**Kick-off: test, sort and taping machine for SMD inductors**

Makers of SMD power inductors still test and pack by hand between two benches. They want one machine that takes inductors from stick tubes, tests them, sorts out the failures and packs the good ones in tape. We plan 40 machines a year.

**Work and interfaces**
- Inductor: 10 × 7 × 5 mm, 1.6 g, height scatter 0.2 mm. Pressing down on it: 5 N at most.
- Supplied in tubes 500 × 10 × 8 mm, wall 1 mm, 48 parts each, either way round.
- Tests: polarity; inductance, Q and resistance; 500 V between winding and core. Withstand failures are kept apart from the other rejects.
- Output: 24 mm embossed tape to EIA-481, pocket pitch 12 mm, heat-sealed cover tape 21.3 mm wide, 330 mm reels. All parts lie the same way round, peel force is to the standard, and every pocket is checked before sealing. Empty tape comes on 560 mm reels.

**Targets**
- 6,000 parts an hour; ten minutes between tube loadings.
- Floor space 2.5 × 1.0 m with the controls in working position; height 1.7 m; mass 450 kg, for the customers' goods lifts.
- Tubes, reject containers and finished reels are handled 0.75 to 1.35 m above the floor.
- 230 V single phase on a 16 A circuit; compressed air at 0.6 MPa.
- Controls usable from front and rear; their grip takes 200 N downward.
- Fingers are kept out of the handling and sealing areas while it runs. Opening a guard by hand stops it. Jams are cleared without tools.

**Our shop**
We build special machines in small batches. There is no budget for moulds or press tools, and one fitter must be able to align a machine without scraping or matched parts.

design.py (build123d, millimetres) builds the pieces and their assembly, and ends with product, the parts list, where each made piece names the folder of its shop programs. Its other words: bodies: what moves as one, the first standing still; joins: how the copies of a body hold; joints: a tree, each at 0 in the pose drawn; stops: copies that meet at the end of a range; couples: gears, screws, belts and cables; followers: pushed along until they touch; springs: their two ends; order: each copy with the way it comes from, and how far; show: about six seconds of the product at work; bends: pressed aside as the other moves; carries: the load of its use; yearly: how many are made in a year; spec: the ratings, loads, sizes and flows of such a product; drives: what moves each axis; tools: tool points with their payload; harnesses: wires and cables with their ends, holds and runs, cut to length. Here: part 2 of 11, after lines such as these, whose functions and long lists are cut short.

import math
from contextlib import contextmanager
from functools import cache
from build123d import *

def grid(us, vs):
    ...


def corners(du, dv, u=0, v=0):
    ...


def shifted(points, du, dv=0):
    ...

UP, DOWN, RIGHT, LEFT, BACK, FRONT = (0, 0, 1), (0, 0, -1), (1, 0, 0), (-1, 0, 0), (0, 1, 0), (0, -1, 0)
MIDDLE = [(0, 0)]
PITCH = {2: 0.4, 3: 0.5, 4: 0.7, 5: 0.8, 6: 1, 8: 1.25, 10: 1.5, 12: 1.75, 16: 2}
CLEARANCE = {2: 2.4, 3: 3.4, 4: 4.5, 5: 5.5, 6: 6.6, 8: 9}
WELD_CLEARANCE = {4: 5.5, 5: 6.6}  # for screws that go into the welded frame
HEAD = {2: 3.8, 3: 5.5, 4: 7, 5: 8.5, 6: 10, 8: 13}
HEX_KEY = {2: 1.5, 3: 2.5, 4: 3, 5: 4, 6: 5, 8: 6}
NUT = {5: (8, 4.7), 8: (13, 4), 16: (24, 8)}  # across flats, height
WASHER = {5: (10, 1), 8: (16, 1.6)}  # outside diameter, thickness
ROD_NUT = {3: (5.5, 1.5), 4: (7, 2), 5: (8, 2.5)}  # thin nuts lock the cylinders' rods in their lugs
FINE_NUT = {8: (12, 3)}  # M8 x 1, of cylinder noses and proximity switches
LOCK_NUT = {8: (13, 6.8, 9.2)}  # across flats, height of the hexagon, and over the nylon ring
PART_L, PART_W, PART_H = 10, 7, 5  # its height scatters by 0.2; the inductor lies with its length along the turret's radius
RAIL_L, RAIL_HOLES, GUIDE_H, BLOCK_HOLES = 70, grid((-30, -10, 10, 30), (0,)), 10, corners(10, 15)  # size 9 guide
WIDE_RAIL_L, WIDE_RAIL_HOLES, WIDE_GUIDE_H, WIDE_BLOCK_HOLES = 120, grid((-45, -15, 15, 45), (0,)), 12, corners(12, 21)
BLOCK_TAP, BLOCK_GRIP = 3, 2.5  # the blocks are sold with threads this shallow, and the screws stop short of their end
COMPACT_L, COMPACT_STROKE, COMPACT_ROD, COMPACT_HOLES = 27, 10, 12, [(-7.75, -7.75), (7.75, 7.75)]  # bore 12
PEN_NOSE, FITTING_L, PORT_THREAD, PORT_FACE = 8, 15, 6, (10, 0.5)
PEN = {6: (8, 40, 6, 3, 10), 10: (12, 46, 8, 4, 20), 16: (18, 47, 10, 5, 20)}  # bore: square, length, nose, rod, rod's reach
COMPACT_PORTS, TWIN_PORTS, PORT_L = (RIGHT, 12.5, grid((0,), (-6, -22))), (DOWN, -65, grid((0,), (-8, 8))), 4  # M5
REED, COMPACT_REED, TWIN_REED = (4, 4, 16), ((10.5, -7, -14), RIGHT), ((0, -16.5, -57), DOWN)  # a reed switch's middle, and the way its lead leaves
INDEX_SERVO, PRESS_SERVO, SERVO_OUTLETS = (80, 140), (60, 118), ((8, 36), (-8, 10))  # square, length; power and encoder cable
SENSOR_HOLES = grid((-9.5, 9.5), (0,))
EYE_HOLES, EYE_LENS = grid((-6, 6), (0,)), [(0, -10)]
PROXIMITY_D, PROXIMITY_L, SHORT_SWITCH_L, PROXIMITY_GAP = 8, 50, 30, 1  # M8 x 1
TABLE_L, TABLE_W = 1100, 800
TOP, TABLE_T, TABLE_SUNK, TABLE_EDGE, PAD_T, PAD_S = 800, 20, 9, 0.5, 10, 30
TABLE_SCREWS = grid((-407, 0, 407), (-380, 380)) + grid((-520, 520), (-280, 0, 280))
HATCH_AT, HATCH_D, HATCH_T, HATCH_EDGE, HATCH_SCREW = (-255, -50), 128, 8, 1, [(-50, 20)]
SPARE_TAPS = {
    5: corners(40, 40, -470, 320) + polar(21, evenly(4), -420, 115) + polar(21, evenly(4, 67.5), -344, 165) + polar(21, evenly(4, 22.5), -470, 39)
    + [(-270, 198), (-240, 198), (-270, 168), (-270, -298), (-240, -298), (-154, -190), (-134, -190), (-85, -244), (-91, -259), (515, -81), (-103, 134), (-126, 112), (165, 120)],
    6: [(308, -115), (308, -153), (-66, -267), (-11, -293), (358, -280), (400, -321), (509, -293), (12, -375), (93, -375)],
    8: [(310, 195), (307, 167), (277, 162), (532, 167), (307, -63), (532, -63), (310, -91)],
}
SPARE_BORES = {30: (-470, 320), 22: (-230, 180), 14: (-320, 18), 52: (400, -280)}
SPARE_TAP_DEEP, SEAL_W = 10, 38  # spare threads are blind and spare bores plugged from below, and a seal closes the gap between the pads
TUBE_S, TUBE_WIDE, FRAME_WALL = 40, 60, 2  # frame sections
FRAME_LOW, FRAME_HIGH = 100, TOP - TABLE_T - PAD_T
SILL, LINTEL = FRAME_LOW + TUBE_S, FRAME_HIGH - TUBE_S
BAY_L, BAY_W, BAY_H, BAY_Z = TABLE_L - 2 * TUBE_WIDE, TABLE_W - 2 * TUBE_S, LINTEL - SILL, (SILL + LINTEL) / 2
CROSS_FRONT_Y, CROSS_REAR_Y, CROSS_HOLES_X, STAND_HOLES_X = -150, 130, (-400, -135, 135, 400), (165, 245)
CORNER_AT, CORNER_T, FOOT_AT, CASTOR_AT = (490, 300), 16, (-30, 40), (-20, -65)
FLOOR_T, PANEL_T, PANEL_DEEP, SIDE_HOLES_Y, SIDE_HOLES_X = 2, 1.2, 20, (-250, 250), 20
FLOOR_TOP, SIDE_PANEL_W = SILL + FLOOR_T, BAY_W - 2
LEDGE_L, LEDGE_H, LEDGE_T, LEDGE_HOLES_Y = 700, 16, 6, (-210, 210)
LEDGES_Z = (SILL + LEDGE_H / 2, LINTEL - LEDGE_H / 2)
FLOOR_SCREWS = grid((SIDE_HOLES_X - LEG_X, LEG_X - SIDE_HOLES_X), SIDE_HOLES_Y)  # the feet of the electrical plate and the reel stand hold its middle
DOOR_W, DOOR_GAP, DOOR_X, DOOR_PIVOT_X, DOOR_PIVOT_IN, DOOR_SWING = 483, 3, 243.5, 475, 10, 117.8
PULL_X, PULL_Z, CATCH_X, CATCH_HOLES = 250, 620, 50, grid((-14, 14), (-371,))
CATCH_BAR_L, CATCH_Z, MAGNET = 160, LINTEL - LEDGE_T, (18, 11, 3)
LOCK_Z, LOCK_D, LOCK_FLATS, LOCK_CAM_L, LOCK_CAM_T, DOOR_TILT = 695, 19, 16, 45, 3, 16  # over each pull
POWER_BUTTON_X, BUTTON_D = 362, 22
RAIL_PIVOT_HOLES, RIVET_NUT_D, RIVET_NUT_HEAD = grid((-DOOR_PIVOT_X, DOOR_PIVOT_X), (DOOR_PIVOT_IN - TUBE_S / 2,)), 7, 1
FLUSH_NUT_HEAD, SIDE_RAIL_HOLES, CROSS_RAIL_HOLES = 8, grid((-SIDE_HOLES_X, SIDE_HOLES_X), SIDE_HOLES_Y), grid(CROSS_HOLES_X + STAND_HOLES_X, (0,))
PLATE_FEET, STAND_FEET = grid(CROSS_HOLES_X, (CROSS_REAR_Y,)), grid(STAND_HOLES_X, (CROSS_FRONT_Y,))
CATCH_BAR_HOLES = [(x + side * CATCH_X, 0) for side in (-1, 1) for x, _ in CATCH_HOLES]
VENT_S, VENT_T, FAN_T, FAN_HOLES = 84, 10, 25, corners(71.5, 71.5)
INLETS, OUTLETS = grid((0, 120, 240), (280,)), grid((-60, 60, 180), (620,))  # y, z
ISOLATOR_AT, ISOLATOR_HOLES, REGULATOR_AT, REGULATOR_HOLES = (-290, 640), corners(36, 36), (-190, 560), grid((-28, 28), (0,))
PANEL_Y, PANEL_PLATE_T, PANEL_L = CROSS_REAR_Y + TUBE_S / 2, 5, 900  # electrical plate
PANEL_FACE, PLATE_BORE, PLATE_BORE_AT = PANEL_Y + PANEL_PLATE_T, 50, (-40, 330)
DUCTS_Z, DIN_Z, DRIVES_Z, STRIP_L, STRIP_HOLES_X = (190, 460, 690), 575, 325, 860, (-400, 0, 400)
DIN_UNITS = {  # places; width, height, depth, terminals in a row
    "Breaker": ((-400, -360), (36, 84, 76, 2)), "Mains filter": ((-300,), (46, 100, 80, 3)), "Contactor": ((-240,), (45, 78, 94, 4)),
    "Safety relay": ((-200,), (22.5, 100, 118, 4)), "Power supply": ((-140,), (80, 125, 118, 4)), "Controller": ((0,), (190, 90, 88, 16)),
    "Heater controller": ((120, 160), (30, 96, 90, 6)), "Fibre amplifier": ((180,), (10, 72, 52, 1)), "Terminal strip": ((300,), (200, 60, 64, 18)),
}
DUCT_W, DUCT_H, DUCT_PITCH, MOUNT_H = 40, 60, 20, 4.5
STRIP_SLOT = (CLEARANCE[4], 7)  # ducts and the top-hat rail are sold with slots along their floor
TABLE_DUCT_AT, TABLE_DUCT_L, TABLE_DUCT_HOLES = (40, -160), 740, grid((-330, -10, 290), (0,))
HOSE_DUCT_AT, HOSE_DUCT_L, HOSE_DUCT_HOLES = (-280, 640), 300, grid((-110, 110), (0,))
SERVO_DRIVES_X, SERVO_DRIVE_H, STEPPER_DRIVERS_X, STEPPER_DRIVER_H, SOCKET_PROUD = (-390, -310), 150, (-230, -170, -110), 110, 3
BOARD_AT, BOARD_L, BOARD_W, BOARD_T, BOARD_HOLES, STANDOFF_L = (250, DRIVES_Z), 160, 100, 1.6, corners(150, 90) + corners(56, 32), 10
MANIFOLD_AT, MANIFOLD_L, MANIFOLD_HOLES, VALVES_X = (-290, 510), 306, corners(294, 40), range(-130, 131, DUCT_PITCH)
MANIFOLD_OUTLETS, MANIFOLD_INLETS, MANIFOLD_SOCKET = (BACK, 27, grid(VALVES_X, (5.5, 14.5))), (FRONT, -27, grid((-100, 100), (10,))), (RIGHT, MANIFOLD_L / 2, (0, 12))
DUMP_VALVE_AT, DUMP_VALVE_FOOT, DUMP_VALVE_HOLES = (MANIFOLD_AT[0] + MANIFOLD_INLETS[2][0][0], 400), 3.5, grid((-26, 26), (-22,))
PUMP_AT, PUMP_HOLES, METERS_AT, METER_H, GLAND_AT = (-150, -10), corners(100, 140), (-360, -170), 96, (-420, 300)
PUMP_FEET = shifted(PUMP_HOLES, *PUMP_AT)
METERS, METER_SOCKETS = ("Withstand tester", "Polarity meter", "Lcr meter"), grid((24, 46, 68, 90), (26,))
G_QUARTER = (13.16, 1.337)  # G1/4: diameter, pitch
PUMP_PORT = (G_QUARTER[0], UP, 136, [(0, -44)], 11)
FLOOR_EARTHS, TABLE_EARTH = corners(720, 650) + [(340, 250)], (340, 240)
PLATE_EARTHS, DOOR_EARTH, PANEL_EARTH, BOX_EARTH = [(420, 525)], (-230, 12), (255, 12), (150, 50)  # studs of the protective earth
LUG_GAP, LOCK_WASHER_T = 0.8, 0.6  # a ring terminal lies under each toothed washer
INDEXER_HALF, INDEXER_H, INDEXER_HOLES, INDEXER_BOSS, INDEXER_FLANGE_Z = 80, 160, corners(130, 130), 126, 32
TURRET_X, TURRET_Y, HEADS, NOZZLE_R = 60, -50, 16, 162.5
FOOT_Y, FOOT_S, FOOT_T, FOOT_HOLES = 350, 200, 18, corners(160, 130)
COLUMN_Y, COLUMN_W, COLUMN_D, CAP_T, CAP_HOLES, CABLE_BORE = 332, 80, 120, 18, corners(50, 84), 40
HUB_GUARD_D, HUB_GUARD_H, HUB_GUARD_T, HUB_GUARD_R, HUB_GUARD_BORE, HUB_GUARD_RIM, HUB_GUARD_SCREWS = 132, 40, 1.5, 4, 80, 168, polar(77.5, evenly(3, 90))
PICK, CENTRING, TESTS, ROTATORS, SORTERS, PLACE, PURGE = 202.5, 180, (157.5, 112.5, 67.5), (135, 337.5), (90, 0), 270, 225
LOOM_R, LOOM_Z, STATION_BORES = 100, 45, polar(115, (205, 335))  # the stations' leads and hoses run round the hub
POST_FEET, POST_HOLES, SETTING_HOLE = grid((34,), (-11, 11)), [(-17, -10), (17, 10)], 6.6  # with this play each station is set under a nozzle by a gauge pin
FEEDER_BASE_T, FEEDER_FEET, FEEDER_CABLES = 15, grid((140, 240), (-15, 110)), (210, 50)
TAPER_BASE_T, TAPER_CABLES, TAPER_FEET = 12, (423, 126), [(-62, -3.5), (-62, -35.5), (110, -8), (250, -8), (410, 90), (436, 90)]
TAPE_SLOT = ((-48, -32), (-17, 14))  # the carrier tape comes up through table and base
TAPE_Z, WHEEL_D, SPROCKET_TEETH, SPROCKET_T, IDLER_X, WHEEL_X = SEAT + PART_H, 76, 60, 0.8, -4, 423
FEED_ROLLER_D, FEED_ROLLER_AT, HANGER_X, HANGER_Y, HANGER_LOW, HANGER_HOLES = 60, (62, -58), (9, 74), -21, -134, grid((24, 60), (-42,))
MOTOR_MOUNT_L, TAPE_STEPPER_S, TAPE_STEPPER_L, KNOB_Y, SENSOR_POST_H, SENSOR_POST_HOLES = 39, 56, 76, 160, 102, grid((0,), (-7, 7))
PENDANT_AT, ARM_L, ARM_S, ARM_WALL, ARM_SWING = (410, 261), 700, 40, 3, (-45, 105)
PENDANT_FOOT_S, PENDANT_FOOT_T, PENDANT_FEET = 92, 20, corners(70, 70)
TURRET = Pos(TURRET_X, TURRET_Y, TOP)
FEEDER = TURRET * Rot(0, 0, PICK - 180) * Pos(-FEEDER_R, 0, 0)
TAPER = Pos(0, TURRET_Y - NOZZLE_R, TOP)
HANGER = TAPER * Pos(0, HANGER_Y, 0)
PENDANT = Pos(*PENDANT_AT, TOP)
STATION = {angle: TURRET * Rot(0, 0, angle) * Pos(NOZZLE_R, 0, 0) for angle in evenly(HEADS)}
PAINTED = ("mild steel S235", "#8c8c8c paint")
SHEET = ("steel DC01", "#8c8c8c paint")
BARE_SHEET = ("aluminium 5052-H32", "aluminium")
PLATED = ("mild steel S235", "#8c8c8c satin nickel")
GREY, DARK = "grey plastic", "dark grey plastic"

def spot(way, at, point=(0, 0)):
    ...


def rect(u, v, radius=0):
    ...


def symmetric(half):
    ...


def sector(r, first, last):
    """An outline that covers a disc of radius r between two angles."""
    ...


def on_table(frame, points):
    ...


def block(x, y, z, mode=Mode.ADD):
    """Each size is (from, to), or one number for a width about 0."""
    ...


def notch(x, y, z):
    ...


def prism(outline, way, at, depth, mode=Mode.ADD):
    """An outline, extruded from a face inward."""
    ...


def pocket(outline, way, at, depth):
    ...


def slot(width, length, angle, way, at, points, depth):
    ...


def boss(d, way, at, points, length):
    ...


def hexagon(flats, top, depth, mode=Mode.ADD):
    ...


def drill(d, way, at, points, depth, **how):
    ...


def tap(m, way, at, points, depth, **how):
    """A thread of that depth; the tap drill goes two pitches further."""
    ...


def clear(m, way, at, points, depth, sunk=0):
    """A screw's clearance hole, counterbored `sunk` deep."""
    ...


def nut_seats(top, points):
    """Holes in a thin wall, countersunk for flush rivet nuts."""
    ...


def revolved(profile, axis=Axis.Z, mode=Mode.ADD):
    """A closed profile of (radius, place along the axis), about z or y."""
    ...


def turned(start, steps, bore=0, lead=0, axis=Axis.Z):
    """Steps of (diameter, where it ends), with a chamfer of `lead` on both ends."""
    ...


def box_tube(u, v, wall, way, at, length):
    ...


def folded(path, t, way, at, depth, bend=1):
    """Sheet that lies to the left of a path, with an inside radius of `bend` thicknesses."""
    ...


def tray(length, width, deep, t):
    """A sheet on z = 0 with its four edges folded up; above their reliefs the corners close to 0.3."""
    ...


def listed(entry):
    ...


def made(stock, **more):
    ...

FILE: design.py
def bought(name, material=None, finish=None, grams=None, **more):
    return listed({"bought": name, **({"material": material, "finish": finish, "grams": grams} if material else {}), **more})


def threads(m, way, at, points, depth, male=False, pitch=None):
    return [{"male": male, "d": m, "pitch": pitch or PITCH[m], "from": spot(way, at, point), "to": spot(way, at - sum(way) * depth, point)} for point in points]


# ======== Standard parts

@cache
def make_cap_screw(m, length):
    with BuildPart() as p:
        turned(-length, [(m, 0), (HEAD[m], m)], lead=m / 10)
        hexagon(HEX_KEY[m], m, 0.55 * m, Mode.SUBTRACT)
    return p.part


@cache
def make_button_screw(m, length):
    with BuildPart() as p:
        revolved([(0, -length), (m / 2, -length), (m / 2, 0), (0.95 * m, 0), (0.95 * m, 0.1 * m), (0.75 * m, 0.35 * m), (0.42 * m, 0.55 * m), (0, 0.55 * m)])
        hexagon(0.6 * m, 0.55 * m, 0.33 * m, Mode.SUBTRACT)
    return p.part


@cache
def make_set_screw(m, length):
    with BuildPart() as p:
        turned(-length, [(m, 0)], lead=m / 10)
        hexagon(m / 2, 0, 0.4 * m, Mode.SUBTRACT)
    return p.part


def ring(bore, outside, length, start=0, lead=0):
    with BuildPart() as p:
        turned(start, [(outside, start + length)], bore)
        if lead:
            chamfer(p.edges().filter_by(GeomType.CIRCLE).group_by(SortBy.RADIUS)[0], lead)
    return p.part


def coil(size, fitted):
    wire, outside, *_ = size
    return ring(outside - 2 * wire, outside, fitted)


def o_ring(bore, cord):
    with BuildPart() as p:
        Torus((bore + cord) / 2, cord / 2)
    return p.part


def dowel(d, length):
    with BuildPart() as p:
        turned(0, [(d, length)], lead=d / 10)
    return p.part


def hex_nut(m, sizes=NUT):
    flats, height = sizes[m]
    with BuildPart() as p:
        hexagon(flats, height, height)
        Hole(m / 2)
    return p.part


def nylon_nut(m):
    flats, height, top = LOCK_NUT[m]
    with BuildPart() as p:
        hexagon(flats, height, height)
        revolved([(0, height), (0.47 * flats, height), (0.4 * flats, top), (0, top)])
        Hole(m / 2)
    return p.part


def shoulder_screw(length, thread):
    with BuildPart() as p:
        turned(-thread, [(5, 0), (5.97, length), (10, length + 4.5)], lead=0.4)
        hexagon(3, length + 4.5, 2.5, Mode.SUBTRACT)
    return p.part


def outer_ring(bore, outside, width, flange=0):
    """Outer ring with its recessed shields; a flanged one has its flange on z = 0."""
    low = 1 - width if flange else 0
    with BuildPart() as p:
        turned(low, [(outside, 0), (flange, 1)] if flange else [(outside, width)], bore + 0.1)
        for way, at in ((UP, low + width), (DOWN, low)):
            drill(outside - (outside - bore) / 3, way, at, MIDDLE, 0.3)
    return p.part


def toothed_washer():
    turned(0, [(10, LOCK_WASHER_T)], 5.3)
    with PolarLocations(5, 8):
        Box(2.4, 1.6, 2 * LOCK_WASHER_T, mode=Mode.SUBTRACT)


def washer_screw(m, length):
    """The washer's underside lies on z = 0."""
    outside, t = WASHER[m]
    with BuildPart() as p:
        turned(t - length, [(m, 0), (outside, t), (HEAD[m], t + m)], lead=m / 10)
        hexagon(HEX_KEY[m], t + m, 0.55 * m, Mode.SUBTRACT)
    return p.part


@bought("hexagon socket screw M5x20, 8.8, with captive washer", "steel", "blackened steel", 5, threads=threads(5, UP, 0, MIDDLE, 20 - WASHER[5][1], male=True))
def make_station_screw():
    return washer_screw(5, 20)


@bought("hexagon socket screw M8x25, 8.8, with captive washer", "steel", "blackened steel", 18, threads=threads(8, UP, 0, MIDDLE, 25 - WASHER[8][1], male=True))
def make_motor_plate_screw():
    return washer_screw(8, 25)


@bought("hexagon nut M5 with captive toothed lock washer", "steel", "zinc steel", 1.4, threads=threads(5, DOWN, LOCK_WASHER_T, MIDDLE, NUT[5][1]))
def make_earth_nut():
    flats, height = NUT[5]
    with BuildPart() as p:
        toothed_washer()
        hexagon(flats, LOCK_WASHER_T + height, height)
        Hole(5 / 2)
    return p.part


@bought("toothed lock washer DIN 6797 A5.3", "steel", "zinc steel", 0.2)
def make_lock_washer():
    with BuildPart() as p:
        toothed_washer()
    return p.part


@bought("STUD M5x12")
def make_earth_stud():
    with BuildPart() as p:
        revolved([(0, 0), (2.5, 0), (2.5, 11.4), (1.9, 12), (0, 12)])
    return p.part


@bought("ISO4035 M3")
def make_shutter_nut():
    return hex_nut(3, ROD_NUT)


@bought("ISO4035 M4")
def make_sorter_nut():
    return hex_nut(4, ROD_NUT)


@bought("ISO4035 M5")
def make_shuttle_nut():
    return hex_nut(5, ROD_NUT)


@bought("ISO4035 M8")
def make_pusher_nut():
    return hex_nut(8)


@bought("thin nut M8 x 1, 12 across flats", "brass", "nickel", 2, threads=threads(8, DOWN, 0, MIDDLE, FINE_NUT[8][1], pitch=1))
def make_fine_nut():
    return hex_nut(8, FINE_NUT)


@bought("ISO4035 M16")
def make_foot_nut():
    return hex_nut(16)


@bought("ISO7040 M8")
def make_lock_nut():
    return nylon_nut(8)


@bought("ISO4032 M5")
def make_axle_nut():
    return hex_nut(5)


@bought("CLINCH M3")
def make_clinch_nut():
    with BuildPart() as p:
        turned(-0.9, [(4.2, 0), (6.3, 1.5)], 3)
    return p.part


@bought("ISO7089 M5")
def make_small_washer():
    return ring(5.3, *WASHER[5])


@bought("ISO7089 M8")
def make_washer():
    return ring(8.4, *WASHER[8])


@bought("push-in fitting M5 for 4 mm hose", "brass", "nickel", 3, threads=threads(5, UP, 0, MIDDLE, 3.5, male=True))
def make_fitting():
    with BuildPart() as p:
        turned(-3.5, [(5, 0), (7.6, 12.5), (6, FITTING_L - 1), (8, FITTING_L)])
        hexagon(8, 5, 5)
        Hole(1.25)
    return p.part


def guide_rail(length, width, height, holes):
    with BuildPart() as p:
        block(length, width, (0, height))
        for side in (-1, 1):
            notch(length, (side * (width / 2 - 0.8), side * width / 2), (height - 2.8, height - 1.2))
        drill(3.5, UP, height, holes, height)
        drill(6, UP, height, holes, height - 3)
    return p.part


def guide_block(length, width, top, rail_w, rail_h, holes):
    with BuildPart() as p:
        block(length - 10, width, (top - 8, top))
        block(length, width - 0.6, (top - 8, top - 0.3))  # end caps with their wipers
        notch(length, rail_w + 0.1, (0, rail_h + 0.05))
        for side in (-1, 1):
            block(length, (side * (rail_w / 2 - 0.75), side * (rail_w / 2 + 1)), (rail_h - 2.75, rail_h - 1.25))
        drill(3, UP, top, holes, BLOCK_TAP)
    return p.part


@bought("linear guide, size 9, rail 70", "steel", "steel", 26)
def make_guide_rail():
    return guide_rail(RAIL_L, 9, 6.5, RAIL_HOLES)


@bought("linear guide, size 9, rail 70", "steel", "steel", 16, threads=threads(3, UP, GUIDE_H, BLOCK_HOLES, BLOCK_TAP))
def make_guide_block():
    return guide_block(29, 20, GUIDE_H, 9, 6.5, BLOCK_HOLES)


@bought("wide linear guide, size 9, rail 120", "steel", "steel", 110)
def make_wide_rail():
    return guide_rail(WIDE_RAIL_L, 18, 7, WIDE_RAIL_HOLES)


@bought("wide linear guide, size 9, rail 120", "steel", "steel", 40, threads=threads(3, UP, WIDE_GUIDE_H, WIDE_BLOCK_HOLES, BLOCK_TAP))
def make_wide_block():
    return guide_block(39, 30, WIDE_GUIDE_H, 18, 7, WIDE_BLOCK_HOLES)


def pen_ports(bore, stroke):
    """The smallest cylinders have a return spring, and so one port."""
    square, length, *_ = PEN[bore]
    return FRONT, -square / 2, grid((0,), (5.5 - length - stroke, -5.5)[:1 + (bore > 6)])


def pen_reed(bore):
    return (PEN[bore][0] / 2 + 2, 0, -22), DOWN


def reed_groove(reed):
    with Locations(reed[0]):
        Box(*REED, mode=Mode.SUBTRACT)


@bought("cylinder reed switch 24 V, with clip and lead", "PBT", DARK, 1)
def make_reed_switch():
    with BuildPart() as p:
        Box(*REED)
    return p.part


def pen_case(bore, stroke, tail=False, reed=True):
    """Round air cylinder with square covers; its threaded nose stands on z = 0."""
    square, length, nose, rod, _ = PEN[bore]
    length += stroke
    with BuildPart() as p:
        turned(-length, [(bore + 1, 0), (nose, PEN_NOSE)])
        for top in (0, 11 - length):
            prism(rect(square, square, 1), UP, top, 11)
        if tail:
            boss(nose, DOWN, -length, MIDDLE, PEN_NOSE)
        if reed:
            block((0, square / 2 + 4), 6, (-30, -11))  # rail of the reed switch
            reed_groove(pen_reed(bore))
        drill(rod + 0.05, UP, PEN_NOSE, MIDDLE, 30)
        drill(bore, UP, -15, MIDDLE, stroke + 8)
        drill(5, *pen_ports(bore, stroke), PORT_L - 0.2)
    return p.part


def pen_rod(bore, stroke, longer=0):
    rod, reach = PEN[bore][3], PEN[bore][4] + longer
    with BuildPart() as p:
        turned(-23 - stroke, [(bore - 0.05, -15 - stroke), (rod, PEN_NOSE + reach)], lead=0.3)
    return p.part


def pen_threads(bore, stroke, tail=False):
    face = (DOWN, -PEN[bore][1] - stroke - PEN_NOSE) if tail else (UP, PEN_NOSE)
    return threads(PEN[bore][2], *face, MIDDLE, PEN_NOSE, male=True, pitch=1) + threads(5, *pen_ports(bore, stroke), PORT_L - 0.2)


def rod_thread(bore):
    return threads(PEN[bore][3], UP, PEN_NOSE + PEN[bore][4], MIDDLE, 0.85 * PEN[bore][4], male=True)


@bought("compact air cylinder 12 x 10, magnetic piston", "aluminium", "aluminium", 36, threads=threads(5, *COMPACT_PORTS, PORT_L))
def make_compact_cylinder():
    with BuildPart() as p:
        prism(rect(25, 25, 3), UP, 0, COMPACT_L)
        drill(6.05, UP, 0, MIDDLE, 8)
        drill(12, UP, -7, MIDDLE, COMPACT_STROKE + 5)
        clear(3, DOWN, -COMPACT_L, COMPACT_HOLES, COMPACT_L, 3.5)
        drill(5, *COMPACT_PORTS, PORT_L)
        reed_groove(COMPACT_REED)
    return p.part


@bought("compact air cylinder 12 x 10, magnetic piston", "stainless steel", "chrome", 12,
        threads=threads(5, UP, COMPACT_ROD + 8, MIDDLE, 8, male=True))
def make_compact_rod():
    with BuildPart() as p:
        turned(-12 - COMPACT_STROKE, [(11.95, -7 - COMPACT_STROKE), (6, COMPACT_ROD), (5, COMPACT_ROD + 8)], lead=0.4)
    return p.part


def servo_case(square, length, pilot, shaft, holes, hole_d):
    """Flange on z = 0, 8 thick; the corners behind it are relieved for the screws."""
    half, flat = square / 2, 0.26 * square
    with BuildPart() as p:
        prism(rect(square, square, 4), UP, 0, 8)
        prism([(-flat, -half), (flat, -half), (half, -flat), (half, flat), (flat, half), (-flat, half), (-half, flat), (-half, -flat)], UP, -8, length - 36)
        boss(square - 6, DOWN, 28 - length, MIDDLE, 28)  # encoder
        boss(pilot, UP, 0, MIDDLE, 3)
        for x, z in SERVO_OUTLETS:
            block((x - 6, x + 6), (half - 8, half + 10), (z - length, z + 14 - length))
        drill(hole_d, UP, 0, holes, 8)
        drill(2 * hole_d - 1, UP, -8, holes, length)
        drill(shaft + 0.1, UP, 3, MIDDLE, 43)
    return p.part


def keyed_shaft(d, length, key):
    with BuildPart() as p:
        turned(-39.9, [(d, length)], lead=0.5)
        block(key, (0, d / 2 + key / 2 - 0.5), (length - 22, length - 2))
    return p.part


def coupling(d, length, first, second, m, key=0):
    """From z = 0, with a bore and a set screw for each shaft; the second may have a keyway."""
    with BuildPart() as p:
        turned(0, [(first + 2.5, 0.5), (d, 0.38 * length), (d - 4, 0.62 * length), (d, length)], min(first, second))
        drill(first, DOWN, 0, MIDDLE, length / 2)
        drill(second, UP, length, MIDDLE, length / 2)
        drill(m, BACK, d / 2, hub_screws(length), d / 2)
        if key:
            notch(key + 0.02, (0, second / 2 + key / 2 - 0.3), (length / 2, length))
    return p.part


def hub_screws(length):
    return grid((0,), (0.2 * length, 0.8 * length))


def hub_threads(d, length, first, second, m):
    return threads(m, BACK, d / 2, hub_screws(length), (d - min(first, second)) / 2)


def belt(d, centres, width, t):
    """Lies along x from the first pulley's axis."""
    with BuildPart() as p:
        with BuildSketch():
            with Locations((centres / 2, 0)):
                SlotCenterToCenter(centres, d + 2 * t)
                SlotCenterToCenter(centres, d, mode=Mode.SUBTRACT)
        extrude(amount=width)
    return p.part


@bought("slot photo sensor 24 V, 5 mm gap", "PBT", DARK, 4)
def make_slot_sensor():
    with BuildPart() as p:
        prism(rect(26, 7, 2), UP, 3, 3)
        block(13, 7, (3, 15))
        notch(5, 7, (6, 15))
        clear(3, UP, 3, SENSOR_HOLES, 3)
    return p.part


@bought("miniature reflex photo sensor 24 V", "PBT", GREY, 5)
def make_photo_eye():
    with BuildPart() as p:
        prism(rect(20, (-15, 5), 1.5), UP, 5, 5)
        clear(3, UP, 5, EYE_HOLES, 5)
        drill(4, DOWN, 0, EYE_LENS, 0.5)  # lens
    return p.part


def barrel_switch(length):
    with BuildPart() as p:
        turned(0, [(PROXIMITY_D, length - 5), (6.5, length)], lead=0.4)
    return p.part


@bought("inductive proximity switch M8 x 1 x 50, 24 V, range 2 on all metals", "stainless steel", "stainless steel", 14, threads=threads(PROXIMITY_D, DOWN, 0, MIDDLE, PROXIMITY_L - 5, male=True, pitch=1))
def make_proximity_switch():
    return barrel_switch(PROXIMITY_L)


@bought("inductive proximity switch M8 x 1 x 30, 24 V, range 2 on all metals", "stainless steel", "stainless steel", 9, threads=threads(PROXIMITY_D, DOWN, 0, MIDDLE, SHORT_SWITCH_L - 5, male=True, pitch=1))
def make_dancer_switch():
    return barrel_switch(SHORT_SWITCH_L)


@bought("SMD power inductor 10 x 7 x 5", "ferrite", DARK, 1.6, prop=True)
def make_inductor():
    with BuildPart() as p:
        prism(rect(PART_L, PART_W, 0.5), UP, PART_H, PART_H)
    return p.part


# ======== Table and cabinet

TABLE_OUTLINE = rect(TABLE_L, TABLE_W, 2)
TABLE_SUNK_HOLES = TABLE_SCREWS + on_table(TURRET, INDEXER_HOLES)
TABLE_TAPS = [
    (4, on_table(TURRET, HUB_GUARD_SCREWS)),
    (5, [foot for angle in (CENTRING, *TESTS, *ROTATORS, *SORTERS, PURGE) for foot in on_table(STATION[angle], POST_FEET)]),
    (6, on_table(TAPER, TAPER_FEET) + shifted(HATCH_SCREW, *HATCH_AT)),
    (8, on_table(FEEDER, FEEDER_FEET) + on_table(TURRET, shifted(FOOT_HOLES, 0, FOOT_Y))),
]
TABLE_BORES = [
    *[(d, [place]) for d, place in SPARE_BORES.items()],
    (HATCH_D - 40, [HATCH_AT]),
    (CLEARANCE[8], on_table(PENDANT, PENDANT_FEET)),
    (CLEARANCE[4], on_table(TAPER, shifted(SENSOR_POST_HOLES, WHEEL_X, KNOB_Y))),
    (CABLE_BORE, [PENDANT_AT] + on_table(TURRET, [(0, COLUMN_Y)]) + on_table(FEEDER, [FEEDER_CABLES])),
    (36, on_table(TURRET, STATION_BORES) + on_table(TAPER, [TAPER_CABLES])),
]
TABLE_MOUTHS = [(d, points) for d, points in TABLE_BORES if min(SPARE_BORES) <= d <= max(SPARE_BORES)]  # bores that take a finger or a cable are chamfered
TABLE_BLIND_TAPS = [(4, shifted(TABLE_DUCT_HOLES, *TABLE_DUCT_AT)), (5, [TABLE_EARTH] + on_table(HANGER, HANGER_HOLES))]  # from below
TABLE_TAPE_SLOT = [(*corner, 5) for corner in on_table(TAPER, [corner[:2] for corner in rect(*TAPE_SLOT)])]


@made(PLATED)
def make_table():
    """Slings go through the hatch and the large bores."""
    with BuildPart() as p:
        block(TABLE_L, TABLE_W, (-TABLE_T, 0))
        chamfer(p.edges().filter_by(Plane.XY), TABLE_EDGE)
        prism(TABLE_OUTLINE, UP, 0, TABLE_T, Mode.INTERSECT)
        clear(8, UP, 0, TABLE_SUNK_HOLES, TABLE_T, TABLE_SUNK)
        drill(INDEXER_BOSS, UP, 0, on_table(TURRET, MIDDLE), TABLE_T)
        drill(HATCH_D, UP, 0, [HATCH_AT], HATCH_T)
        for m, points in TABLE_TAPS:
            tap(m, UP, 0, points, TABLE_T)
        for m, points in SPARE_TAPS.items():
            tap(m, UP, 0, points, SPARE_TAP_DEEP)
        for m, points in TABLE_BLIND_TAPS:
            tap(m, DOWN, -TABLE_T, points, 2 * m)
        for d, points in TABLE_BORES:
            drill(d, UP, 0, points, TABLE_T)
        for d, points in TABLE_MOUTHS:
            with Locations(*points):
                CounterSinkHole(d / 2, d / 2 + TABLE_EDGE, TABLE_T, 90)
        pocket(TABLE_TAPE_SLOT, UP, 0, TABLE_T)
    return p.part


@made(PLATED)
def make_hatch():
    with BuildPart() as p:
        turned(-HATCH_T, [(HATCH_D - 1, 0)], lead=HATCH_EDGE)
        clear(6, UP, 0, HATCH_SCREW, HATCH_T)
        drill(16, UP, 0, HATCH_SCREW, 4)
        tap(6, UP, 0, grid((-10,), (-2, 42)), HATCH_T)
    return p.part


@bought("self-adhesive EPDM sponge strip 38 x 15, joined at the corners and punched for the pads", "foam", "black rubber", 250)
def make_table_seal():
    """As the table squeezes it, by a third."""
    x, y = (max(place) for place in zip(*TABLE_SCREWS))
    with BuildPart() as p:
        block(2 * x + SEAL_W, 2 * y + SEAL_W, (0, PAD_T))
        notch(2 * x - SEAL_W, 2 * y - SEAL_W, (0, PAD_T))
        with Locations(*TABLE_SCREWS):
            notch(PAD_S, PAD_S, (0, PAD_T))
    return p.part


def blanking_plug(d):
    with BuildPart() as p:
        turned(-1.5, [(d + 4, 0), (d + 0.04, 9), (d - 1, 10)])
        drill(d - 3, UP, 10, MIDDLE, 10)
    return p.part


@bought("ribbed blanking plug for a bore of 30", "LDPE", "#8c8c8c plastic", 2.5)
def make_corner_plug():
    return blanking_plug(30)


@bought("ribbed blanking plug for a bore of 22", "LDPE", "#8c8c8c plastic", 1.6)
def make_middle_plug():
    return blanking_plug(22)


@bought("ribbed blanking plug for a bore of 14", "LDPE", "#8c8c8c plastic", 0.9)
def make_small_plug():
    return blanking_plug(14)


@bought("ribbed blanking plug for a bore of 52", "LDPE", "#8c8c8c plastic", 5.6)
def make_large_plug():
    return blanking_plug(52)


@made(PAINTED)
def make_leg():
    with BuildPart() as p:
        box_tube(TUBE_WIDE, TUBE_S, FRAME_WALL, DOWN, 0, FRAME_HIGH - FRAME_LOW)
    return p.part


def long_rail(door_side, button=False):
    """A rail of the front or rear opening; -y is outside."""
    face = sum(door_side) * TUBE_S / 2
    with BuildPart() as p:
        box_tube(TUBE_S, TUBE_S, FRAME_WALL, RIGHT, BAY_L / 2, BAY_L)
        drill(RIVET_NUT_D, door_side, face, RAIL_PIVOT_HOLES, FRAME_WALL)
        if button:
            drill(BUTTON_D, FRONT, -TUBE_S / 2, [(POWER_BUTTON_X, 0)], TUBE_S)
    return p.part


@made(PAINTED)
def make_sill_rail():
    return long_rail(UP)


@made(PAINTED)
def make_front_rail():
    return long_rail(DOWN, button=True)


@made(PAINTED)
def make_rear_rail():
    return long_rail(DOWN)


@made(PAINTED)
def make_catch_bar():
    with BuildPart() as p:
        block(CATCH_BAR_L, LEDGE_H, (-LEDGE_T, 0))
        tap(4, UP, 0, CATCH_BAR_HOLES, LEDGE_T)
    return p.part


@made(PAINTED)
def make_side_rail():
    with BuildPart() as p:
        box_tube(TUBE_WIDE, TUBE_S, FRAME_WALL, BACK, BAY_W / 2, BAY_W)
        nut_seats(TUBE_S / 2, SIDE_RAIL_HOLES)
    return p.part


@made(PAINTED)
def make_cross_rail():
    with BuildPart() as p:
        box_tube(TUBE_S, TUBE_S, FRAME_WALL, RIGHT, BAY_L / 2, BAY_L)
        nut_seats(TUBE_S / 2, CROSS_RAIL_HOLES)
    return p.part


@made(PAINTED)
def make_table_pad():
    with BuildPart() as p:
        block(PAD_S, PAD_S, (0, PAD_T))
        tap(8, UP, PAD_T, MIDDLE, PAD_T)
    return p.part


@made(PAINTED)
def make_corner_plate():
    with BuildPart() as p:
        prism(rect(116, 196, 4), UP, CORNER_T / 2, CORNER_T)
        tap(16, UP, CORNER_T / 2, [FOOT_AT], CORNER_T)
        tap(12, UP, CORNER_T / 2, [CASTOR_AT], CORNER_T)
    return p.part


@bought("levelling foot M16 x 80, base 80, 10 kN", "steel", "zinc steel", 390, threads=threads(16, UP, 110, MIDDLE, 80, male=True))
def make_levelling_foot():
    """It screws up 30 before it meets the floor sheet, and so sets the machine on its castors."""
    with BuildPart() as p:
        revolved([(0, 0), (40, 0), (40, 6), (14, 20), (8, 20), (8, 109), (7, 110), (0, 110)])
        hexagon(24, 30, 10)
    return p.part


@bought("swivel castor 50, stem M12, 150 kg", "steel", "zinc steel", 260, threads=threads(12, UP, 15, MIDDLE, 15, male=True))
def make_castor_fork():
    with BuildPart() as p:
        turned(-20, [(50, -7), (12, 15)], lead=1)
        hexagon(22, 0, 7)
        for y in (-15, 18):
            prism([(-16, -20), (16, -20), (-10, -63, 6), (-32, -63, 6)], BACK, y, 3)
        boss(8, BACK, -16, [(-20, -55)], 32)
    return p.part


@bought("swivel castor 50, stem M12, 150 kg", "PA6", DARK, 60)
def make_castor_wheel():
    with BuildPart() as p:
        turned(-14.9, [(50, 14.9)], 8.1, 2, Axis.Y)
    return p.part


@made(SHEET)
def make_floor():
    with BuildPart() as p:
        prism(rect(BAY_L + 40, BAY_W - 2, 2), UP, FLOOR_T, FLOOR_T)
        drill(WELD_CLEARANCE[5], UP, FLOOR_T, FLOOR_SCREWS + PLATE_FEET + STAND_FEET, FLOOR_T)
        nut_seats(FLOOR_T, PUMP_FEET)
        drill(16.5, UP, FLOOR_T, [GLAND_AT], FLOOR_T)
        drill(5, UP, FLOOR_T, FLOOR_EARTHS, FLOOR_T)
    return p.part


@bought("GLAND M16")
def make_gland():
    with BuildPart() as p:
        revolved([(0, -8), (8, -8), (8, 1), (7.6, 1), (7.6, 5.5), (10.6, 5.5), (10.6, 19), (7.6, 25), (0, 25)])
        hexagon(19, 3.5, 3.5)
        Hole(5)
    return p.part


@bought("gland lock nut M16 x 1.5", "PA6", GREY, 2, threads=threads(16, UP, 5, MIDDLE, 5, pitch=1.5))
def make_gland_nut():
    with BuildPart() as p:
        hexagon(22, 5, 5)
        Hole(8)
    return p.part


def lock_barrel(play, length):
    with BuildSketch() as section:
        Circle((LOCK_D + play) / 2)
        Rectangle(LOCK_FLATS + play, 2 * LOCK_D, mode=Mode.INTERSECT)
    return Solid.extrude(section.face(), (0, 0, length))


def door(hand):
    """Outer face on z = 0, y up. Its corners are welded and dressed, and drawn as folded"""
    height = BAY_H - 2 * DOOR_GAP
    with BuildPart() as p:
        tray(DOOR_W, height, PANEL_DEEP, PANEL_T)
        pocket([(u + hand * (DOOR_X - PULL_X), v + PULL_Z - BAY_Z, r) for u, v, r in rect(100, 30, 1)], DOWN, 0, PANEL_T)
        with Locations((hand * (DOOR_X - PULL_X), LOCK_Z - BAY_Z)):
            add(lock_barrel(0.3, PANEL_T), mode=Mode.SUBTRACT)
        drill(6.2, BACK, height / 2, [(hand * (DOOR_X - DOOR_PIVOT_X), DOOR_PIVOT_IN)], height)
        drill(5, (-hand, 0, 0), -hand * DOOR_W / 2, [DOOR_EARTH], PANEL_T)
    return p.part


@made(SHEET)
def make_right_door():
    return door(1)


@made(SHEET)
def make_left_door():
    return door(-1)


@bought("snap-in flush pull 110 x 40", "ABS", DARK, 22)
def make_door_pull():
    with BuildPart() as p:
        prism(rect(110, 40, 4), UP, 0, 3)
        prism(rect(99.8, 29.8, 1), DOWN, 0, 16)
        prism([(-15.5, PANEL_T), (15.5, PANEL_T), (14.9, 6), (-14.9, 6)], RIGHT, 30, 60)  # barbs
        pocket(rect(96.6, 26.6, 2), DOWN, -3, 17.4)
    return p.part


DOOR_LOCK = "quarter-turn cam lock 19 with key, snap-in, grip 40"


@bought(DOOR_LOCK, "zinc", "chrome", 50)
def make_door_lock():
    with BuildPart() as p:
        add(lock_barrel(0, TUBE_S - 0.3))
        turned(-2.5, [(LOCK_D + 4, 0)])
        prism([(-10, PANEL_T), (10, PANEL_T), (9, 6), (-9, 6)], RIGHT, 2, 4)  # barbs
        Hole(10.1 / 2)
        pocket(sector(LOCK_D / 2, 70, 200), UP, TUBE_S, 4)  # stops the lug after a quarter turn
    return p.part


@bought(DOOR_LOCK, "steel", "zinc steel", 45)
def make_lock_cam():
    """The key's cylinder with its tongue, which stands behind the rail over the door."""
    with BuildPart() as p:
        turned(-2.5, [(10, TUBE_S + 1)])
        prism(sector(3.75, 70, 110), UP, TUBE_S + 1, 4.5)  # stop lug
        prism(rect(18, (-9, LOCK_CAM_L), 4), DOWN, TUBE_S + 0.2, LOCK_CAM_T)
        notch(1.6, 7, (-2.5, 8))
    return p.part


@bought("rivet nut M5, flat head, grip 0.5 to 3", "steel", "zinc steel", 2, set=True, threads=threads(5, DOWN, -10, MIDDLE, 7))
def make_rivet_nut():
    """As set, with its bulge behind the tube's wall."""
    with BuildPart() as p:
        turned(-10, [(RIVET_NUT_D, -FRAME_WALL - 1.2), (8.4, -FRAME_WALL), (RIVET_NUT_D, 0), (10, RIVET_NUT_HEAD)], 5)
        drill(5.2, UP, RIVET_NUT_HEAD, MIDDLE, 4)
    return p.part


@bought("rivet nut M5, small countersunk head, grip 0.5 to 3", "steel", "zinc steel", 2, set=True, threads=threads(5, DOWN, -10, MIDDLE, 7))
def make_flush_nut():
    sunk = (FLUSH_NUT_HEAD - RIVET_NUT_D) / 2
    with BuildPart() as p:
        turned(-10, [(RIVET_NUT_D, -FRAME_WALL - 1.2), (8.4, -FRAME_WALL), (RIVET_NUT_D, 0)], 5)
        revolved([(RIVET_NUT_D / 2, -sunk), (FLUSH_NUT_HEAD / 2, 0), (RIVET_NUT_D / 2, 0)])
        drill(5.2, UP, 0, MIDDLE, 3)
    return p.part


@bought("shoulder screw 6 x 4, M5", "steel", "blackened steel", 4, threads=threads(5, UP, 0, MIDDLE, 9.5, male=True))
def make_door_pivot():
    return shoulder_screw(4, 9.5)


@bought("nylon spacer 6.2 x 12 x 2", "PA6", "white plastic", 0.2)
def make_door_washer():
    return ring(6.2, 12, DOOR_GAP - RIVET_NUT_HEAD)


@bought("coded magnetic door interlock 24 V with holding magnet", "PBT", DARK, 40)
def make_door_catch():
    with BuildPart() as p:
        block(40, 14, (-18, 0))
        block(MAGNET[0], (-TABLE_W / 2 + PANEL_T + MAGNET[2] - CATCH_HOLES[0][1], 0), (-18, MAGNET[1] - 18))
        clear(4, DOWN, -18, [(x, 0) for x, _ in CATCH_HOLES], 18, 3)
    return p.part


@bought("coded magnet for an interlock, self-adhesive", "PBT", DARK, 3)
def make_interlock_magnet():
    with BuildPart() as p:
        block(*MAGNET[:2], (0, MAGNET[2]))
    return p.part


@bought("flat push button 22 mm, 24 V, lit, snap-in", "stainless steel", "stainless steel", 25)
def make_push_button():
    with BuildPart() as p:
        revolved([(0, -34), (10.9, -34), (10.9, -6), (11.4, -FRAME_WALL), (10.9, -FRAME_WALL), (10.9, 0), (13, 0), (12, 1.8), (0, 1.8)])
        drill(17, UP, 1.8, MIDDLE, 0.4)
        drill(19.4, DOWN, -34, MIDDLE, 33)
        boss(12, DOWN, -1, MIDDLE, 33)  # contact block
    return p.part


@made(PAINTED)
def make_panel_ledge():
    with BuildPart() as p:
        block(LEDGE_L, LEDGE_H, (-LEDGE_T, 0))
        tap(4, UP, 0, grid(LEDGE_HOLES_Y, (0,)), LEDGE_T)
    return p.part

def side_panel(vents, services=False):
    """Outer face on z = 0, y up."""
    half, height = SIDE_PANEL_W / 2, BAY_H - 2
    with BuildPart() as p:
        folded([(-half, PANEL_DEEP), (-half, 0), (half, 0), (half, PANEL_DEEP)], PANEL_T, BACK, height / 2, height)
        drill(WELD_CLEARANCE[4], DOWN, 0, shifted(grid(LEDGE_HOLES_Y, LEDGES_Z), 0, -BAY_Z), PANEL_T)
        drill(76, DOWN, 0, shifted(vents, 0, -BAY_Z), PANEL_T)
        clear(4, DOWN, 0, [hole for y, z in vents for hole in shifted(FAN_HOLES, y, z - BAY_Z)], PANEL_T)
        if services:
            clear(4, DOWN, 0, shifted(shifted(ISOLATOR_HOLES, *ISOLATOR_AT) + shifted(REGULATOR_HOLES, *REGULATOR_AT), 0, -BAY_Z), PANEL_T)
            drill(28, DOWN, 0, shifted([ISOLATOR_AT, REGULATOR_AT], 0, -BAY_Z), PANEL_T)
            drill(5, LEFT, -half, [PANEL_EARTH], PANEL_T)
    return p.part


@made(SHEET)
def make_left_panel():
    return side_panel(INLETS, services=True)


@made(SHEET)
def make_right_panel():
    return side_panel([(-y, z) for y, z in OUTLETS])


@bought("filter cover for 80 mm fan, with mat", "ABS", GREY, 25, threads=threads(4, DOWN, 0, FAN_HOLES, VENT_T))
def make_vent_cover():
    with BuildPart() as p:
        prism(rect(VENT_S, VENT_S, 8), UP, VENT_T, VENT_T)
        fillet(p.edges().group_by(Axis.Z)[-1], 3)
        drill(76, DOWN, 0, MIDDLE, VENT_T - 2)
        for y in range(-30, 31, 10):
            notch(2 * round(math.sqrt(37 ** 2 - (abs(y) + 3) ** 2)), (y - 3, y + 3), (0, VENT_T))
        drill(4, DOWN, 0, FAN_HOLES, VENT_T)
    return p.part


@bought("fan 80 x 25, 24 V 2 W", "PBT", "black plastic", 80)
def make_fan():
    with BuildPart() as p:
        prism(rect(80, 80, 4), UP, FAN_T, FAN_T)
        Hole(38)
        boss(32, UP, 0, MIDDLE, FAN_T - 2)
        block(78, 4, (0, 3))
        block(4, 78, (0, 3))
        with Locations((0, 0, 14)), PolarLocations(25, 7):
            Box(21, 18, 1.2, rotation=(45, 0, 0))
        clear(4, UP, FAN_T, FAN_HOLES, FAN_T)
    return p.part


@bought("enclosed main switch 230 V 20 A, two poles, lockable", "PC", GREY, 180, threads=threads(4, DOWN, 0, ISOLATOR_HOLES, 8))
def make_isolator():
    with BuildPart() as p:
        prism(rect(66, 82, 5), UP, 52, 52)
        boss(46, UP, 52, MIDDLE, 8)
        prism(rect(10, 50, 3), UP, 76, 16)
        drill(4, DOWN, 0, ISOLATOR_HOLES, 8)
    return p.part


@bought("air filter regulator G1/4 with gauge and pressure switch, 0.05 to 0.85 MPa", "aluminium", "aluminium", 320, threads=threads(4, DOWN, 0, REGULATOR_HOLES, 8))
def make_regulator():
    with BuildPart() as p:
        block(70, 30, (0, 8))
        prism(rect(42, 42, 4), UP, 52, 44)
        boss(30, BACK, 21, [(0, 31)], 42)  # knob
        boss(36, FRONT, -21, [(0, 31)], 70)  # bowl
        boss(10, FRONT, -91, [(0, 31)], 12)  # drain
        boss(38, UP, 52, MIDDLE, 16)  # gauge
        boss(14, RIGHT, 21, [(0, 31)], 24)  # inlet
        drill(4, DOWN, 0, REGULATOR_HOLES, 8)
    return p.part


# ======== Inside the cabinet

def tab_holes(height):
    return grid((0,), (-height / 2 - 6, height / 2 + 6))


@made(BARE_SHEET)
def make_electrical_plate():
    """The fold's outer corner is the origin; the foot points to the front."""
    units = (grid(STRIP_HOLES_X, (*DUCTS_Z, DIN_Z)) + shifted(MANIFOLD_HOLES, *MANIFOLD_AT) + shifted(HOSE_DUCT_HOLES, *HOSE_DUCT_AT) + shifted(DUMP_VALVE_HOLES, *DUMP_VALVE_AT)
             + [hole for x in SERVO_DRIVES_X for hole in shifted(tab_holes(SERVO_DRIVE_H), x, DRIVES_Z)]
             + [hole for x in STEPPER_DRIVERS_X for hole in shifted(tab_holes(STEPPER_DRIVER_H), x, DRIVES_Z)])
    with BuildPart() as p:
        folded([(-37, 0), (0, 0), (0, FRAME_HIGH - 6 - FLOOR_TOP)], PANEL_PLATE_T, RIGHT, PANEL_L / 2, PANEL_L, bend=1.5)
        drill(WELD_CLEARANCE[5], DOWN, 0, grid(CROSS_HOLES_X, (CROSS_REAR_Y - PANEL_FACE,)), PANEL_PLATE_T)
        drill(WELD_CLEARANCE[5], BACK, 0, grid(CROSS_HOLES_X, (LINTEL + TUBE_S / 2 - FLOOR_TOP,)), PANEL_PLATE_T)
        tap(4, BACK, 0, shifted(units, 0, -FLOOR_TOP), PANEL_PLATE_T)
        drill(4.2, BACK, 0, shifted(BOARD_HOLES, BOARD_AT[0], BOARD_AT[1] - FLOOR_TOP), PANEL_PLATE_T)
        drill(5, BACK, 0, shifted(PLATE_EARTHS, 0, -FLOOR_TOP), PANEL_PLATE_T)
        drill(PLATE_BORE, BACK, 0, shifted([PLATE_BORE_AT], 0, -FLOOR_TOP), PANEL_PLATE_T)  # cables pass to the front
    return p.part


@bought("open grommet for a hole of 50 in 5 mm sheet", "rubber EPDM", "black rubber", 8)
def make_grommet():
    with BuildPart() as p:
        turned(-3, [(PLATE_BORE + 7, 0), (PLATE_BORE, PANEL_PLATE_T), (PLATE_BORE + 7, PANEL_PLATE_T + 3)], PLATE_BORE - 6, 1)
    return p.part


@bought("top-hat rail 35 x 7.5, EN 60715", "steel", "zinc steel", 290)
def make_din_rail():
    with BuildPart() as p:
        block(STRIP_L, 27, (0, 7.5))
        block(STRIP_L, 35, (6.5, 7.5))
        notch(STRIP_L, 25, (1, 7.5))
        slot(*STRIP_SLOT, 0, UP, 1, grid(STRIP_HOLES_X, (0,)), 1)
    return p.part


def duct(length, holes, gaps=()):
    """Fingers are broken out at the `gaps`, where thick bundles come in."""
    with BuildPart() as p:
        prism([(y, z) for z, y in symmetric([(0, 20), (55, 20), (55, 19.4), (57, 19.4), (57, 20), (DUCT_H, 20), (DUCT_H, 18.5), (2, 18.5)])], RIGHT, length / 2, length)
        with Locations((0, 0, 40)), GridLocations(DUCT_PITCH, 1, length // DUCT_PITCH, 1):
            Box(12, DUCT_W, 50, mode=Mode.SUBTRACT)
        for x in gaps:
            notch((x - DUCT_PITCH, x + DUCT_PITCH), DUCT_W, (15, DUCT_H))
        slot(*STRIP_SLOT, 0, UP, 2, holes, 2)
    return p.part


def duct_lid(length):
    with BuildPart() as p:
        prism([(y, z) for z, y in symmetric([(DUCT_H, 20), (57, 20), (57, 19.45), (55.2, 19.95), (55.2, 21.2), (DUCT_H + 1.5, 21.2)])], RIGHT, length / 2, length)
    return p.part


@bought("slotted wiring duct 40 x 60 x 860", "PVC", GREY, 300)
def make_duct():
    return duct(STRIP_L, grid(STRIP_HOLES_X, (0,)), (-TURRET_X, -PLATE_BORE_AT[0]))


@bought("slotted wiring duct 40 x 60 x 740", "PVC", GREY, 260)
def make_table_duct():
    return duct(TABLE_DUCT_L, TABLE_DUCT_HOLES, (-80, 120))


@bought("slotted wiring duct 40 x 60 x 300", "PVC", GREY, 100)
def make_hose_duct():
    return duct(HOSE_DUCT_L, HOSE_DUCT_HOLES)


@bought("lid for wiring duct 40 x 860", "PVC", GREY, 90)
def make_duct_lid():
    return duct_lid(STRIP_L)


@bought("lid for wiring duct 40 x 740", "PVC", GREY, 80)
def make_table_duct_lid():
    return duct_lid(TABLE_DUCT_L)


@bought("lid for wiring duct 40 x 300", "PVC", GREY, 30)
def make_hose_duct_lid():
    return duct_lid(HOSE_DUCT_L)


@bought("self-adhesive cable tie mount 19 x 19", "PA6", GREY, 1)
def make_tie_mount():
    with BuildPart() as p:
        block(19, 19, (0, 1.5))
        block(10, 6, (1.5, MOUNT_H))
        notch(5, 6, (1.5, 3.2))
    return p.part


def din_unit(piece):
    """Clips on the top-hat rail, whose foot lies on z = 0; a row of terminals on each shoulder."""
    _, (width, height, deep, terminals) = DIN_UNITS[piece]
    shoulder = round(0.75 * deep)
    with BuildPart() as p:
        block(width, height, (4, shoulder))
        block(width, height / 2, (shoulder, deep))
        notch(width, 35.1, (6.45, 7.5))
        notch(width, 34, (4, 6.45))
        drill(4, UP, shoulder, grid([width * ((k + 0.5) / terminals - 0.5) for k in range(terminals)], (-0.38 * height, 0.38 * height)), 4)
    return p.part


@bought("circuit breaker with earth leakage trip, two poles, 230 V C13", "PA6", "white plastic", 220)
def make_breaker():
    return din_unit("Breaker")


@bought("mains filter 230 V 16 A, rail mounted", "steel", "zinc steel", 400)
def make_mains_filter():
    return din_unit("Mains filter")


@bought("contactor 18 A, coil 24 V, with a mirror NC contact", "PA6", DARK, 380)
def make_contactor():
    return din_unit("Contactor")


@bought("safety relay 24 V, two channels, with monitored manual reset", "PA6", "yellow plastic", 190)
def make_safety_relay():
    return din_unit("Safety relay")


@bought("power supply 230 V to 24 V 360 W", "aluminium", "aluminium", 1250)
def make_power_supply():
    return din_unit("Power supply")


@bought("programmable controller 24 V, 64 in and out, five pulse axes", "PC-ABS", DARK, 900)
def make_controller():
    return din_unit("Controller")


@bought("temperature controller 24 V with solid-state output 230 V 2 A and a separate thermal cut-out relay", "PC-ABS", DARK, 170)
def make_heater_controller():
    return din_unit("Heater controller")


@bought("fibre sensor amplifier 24 V 1 W, NPN, rail mounted", "PC-ABS", DARK, 60)
def make_fibre_amplifier():
    return din_unit("Fibre amplifier")


@bought("strip of 36 double-deck spring terminals 2.5 mm2, with bridges, earth blocks and fuse holders", "PA6", GREY, 380)
def make_terminal_strip():
    return din_unit("Terminal strip")


def panel_unit(width, height, deep):
    """A drive with a finned side and a tab at each end; supply and control plug in above, motor and encoder below."""
    with BuildPart() as p:
        block(width, height + 24, (0, 3))
        block(width, height, (3, deep))
        for z in range(48, deep - 10, 12):
            notch((width / 2 - 8, width / 2), height, (z, z + 8))
        for x in (-DUCT_PITCH / 2, DUCT_PITCH / 2):
            block((x - 6, x + 6), height + 2 * SOCKET_PROUD, (DUCT_H / 2 - 16, DUCT_H / 2 + 16))
        pocket(rect((-12, 6), (0.2 * height, 0.4 * height), 1), UP, deep, 1)  # display
        clear(4, UP, 3, tab_holes(height), 3)
    return p.part


@bought("servo drive 230 V, to 750 W, with safe torque off", "PC-ABS", DARK, 1100)
def make_servo_drive():
    return panel_unit(55, SERVO_DRIVE_H, 150)


@bought("stepper driver 24 V 3 A, open or closed loop", "aluminium", "black paint", 250)
def make_stepper_driver():
    return panel_unit(34, STEPPER_DRIVER_H, 76)


@made(("FR4", "green plastic"))
def make_interface_board():
    with BuildPart() as p:
        prism(rect(BOARD_L, BOARD_W, 2), UP, BOARD_T, BOARD_T)
        drill(3.2, UP, BOARD_T, BOARD_HOLES, BOARD_T)
    return p.part


@bought("STANDOFF M3x10")
def make_standoff():
    return ring(3, 4.2, STANDOFF_L)


@bought("manifold of eight 5/2 and six double 3/2 solenoid valves 24 V 1 W for air and vacuum, with throttles, blow-off regulator and vacuum switches", "aluminium", "aluminium", 1700)
def make_valve_manifold():
    with BuildPart() as p:
        block(MANIFOLD_L, 54, (0, 20))
        with Locations(*[(x, 8, 36) for x in VALVES_X]):
            Box(18, 66, 32)
        drill(4, *MANIFOLD_OUTLETS, 12)  # push-in fittings
        drill(8, *MANIFOLD_INLETS, 16)
        clear(4, UP, 20, MANIFOLD_HOLES, 20)
    return p.part


@bought("soft-start and dump valve 3/2, G1/4, 24 V 2 W, with silencer", "aluminium", "aluminium", 330)
def make_dump_valve():
    """Without current it shuts the supply and vents the manifold and all cylinders."""
    with BuildPart() as p:
        block(64, (-30, -14), (0, DUMP_VALVE_FOOT))
        prism(rect(40, 60, 3), UP, 40, 39)
        block((20, 52), 22, (14, 36))  # coil
        boss(14, UP, 40, [(0, -10)], 12)  # push-in fittings of inlet and outlet
        boss(14, BACK, 30, [(0, 10)], 12)
        boss(16, FRONT, -30, [(0, 22)], 26)  # silencer
        clear(4, UP, DUMP_VALVE_FOOT, DUMP_VALVE_HOLES, DUMP_VALVE_FOOT)
    return p.part


@bought("oil-free vacuum pump 230 V 100 W, 40 l/min, 85 kPa", "aluminium", "aluminium", 3200, threads=threads(*PUMP_PORT, pitch=G_QUARTER[1]))
def make_vacuum_pump():
    with BuildPart() as p:
        prism(rect(116, 156, 6), UP, 4, 4)
        block(50, 100, (4, 20))
        boss(86, BACK, -80, [(0, 56)], 160)
        prism(rect(70, (-78, -10), 8), UP, 136, 60)
        prism(rect(50, (15, 65), 4), UP, 122, 30)  # terminal box with the capacitor
        boss(16, LEFT, -35, [(-44, 120)], 28)  # silencer
        drill(*PUMP_PORT)
        clear(5, UP, 4, PUMP_HOLES, 4)
    return p.part


@bought("vacuum filter G1/4, 10 micron, for 8 mm hose", "PC", "clear", 35, threads=threads(G_QUARTER[0], UP, 0, MIDDLE, 8, male=True, pitch=G_QUARTER[1]))
def make_vacuum_filter():
    """Keeps ferrite dust out of the pump."""
    with BuildPart() as p:
        turned(-8, [(G_QUARTER[0], 0), (16, 8), (30, 56), (15, 72)], lead=0.6)
        hexagon(17, 6, 6)
        Hole(3)
    return p.part


def bench_meter():
    with BuildPart() as p:
        prism(rect(215, (8, METER_H), 5), FRONT, -140, 280)
        boss(20, DOWN, 8, corners(170, 230), 8)
        pocket(rect((-95, 5), (30, 86), 2), FRONT, -140, 1)  # display
        boss(10, FRONT, -140, METER_SOCKETS, 14)  # BNC
        boss(26, FRONT, -140, [(70, 66)], 10)
        pocket(rect((-88, -62), (41, 59), 3), BACK, 140, 14)  # mains inlet C14
        boss(3, BACK, 126, [(-82, 47), (-75, 51), (-68, 47)], 13)
        prism(rect((20, 59), (46, 54), 2), BACK, 146, 6)  # handler socket, D-sub 25
    return p.part
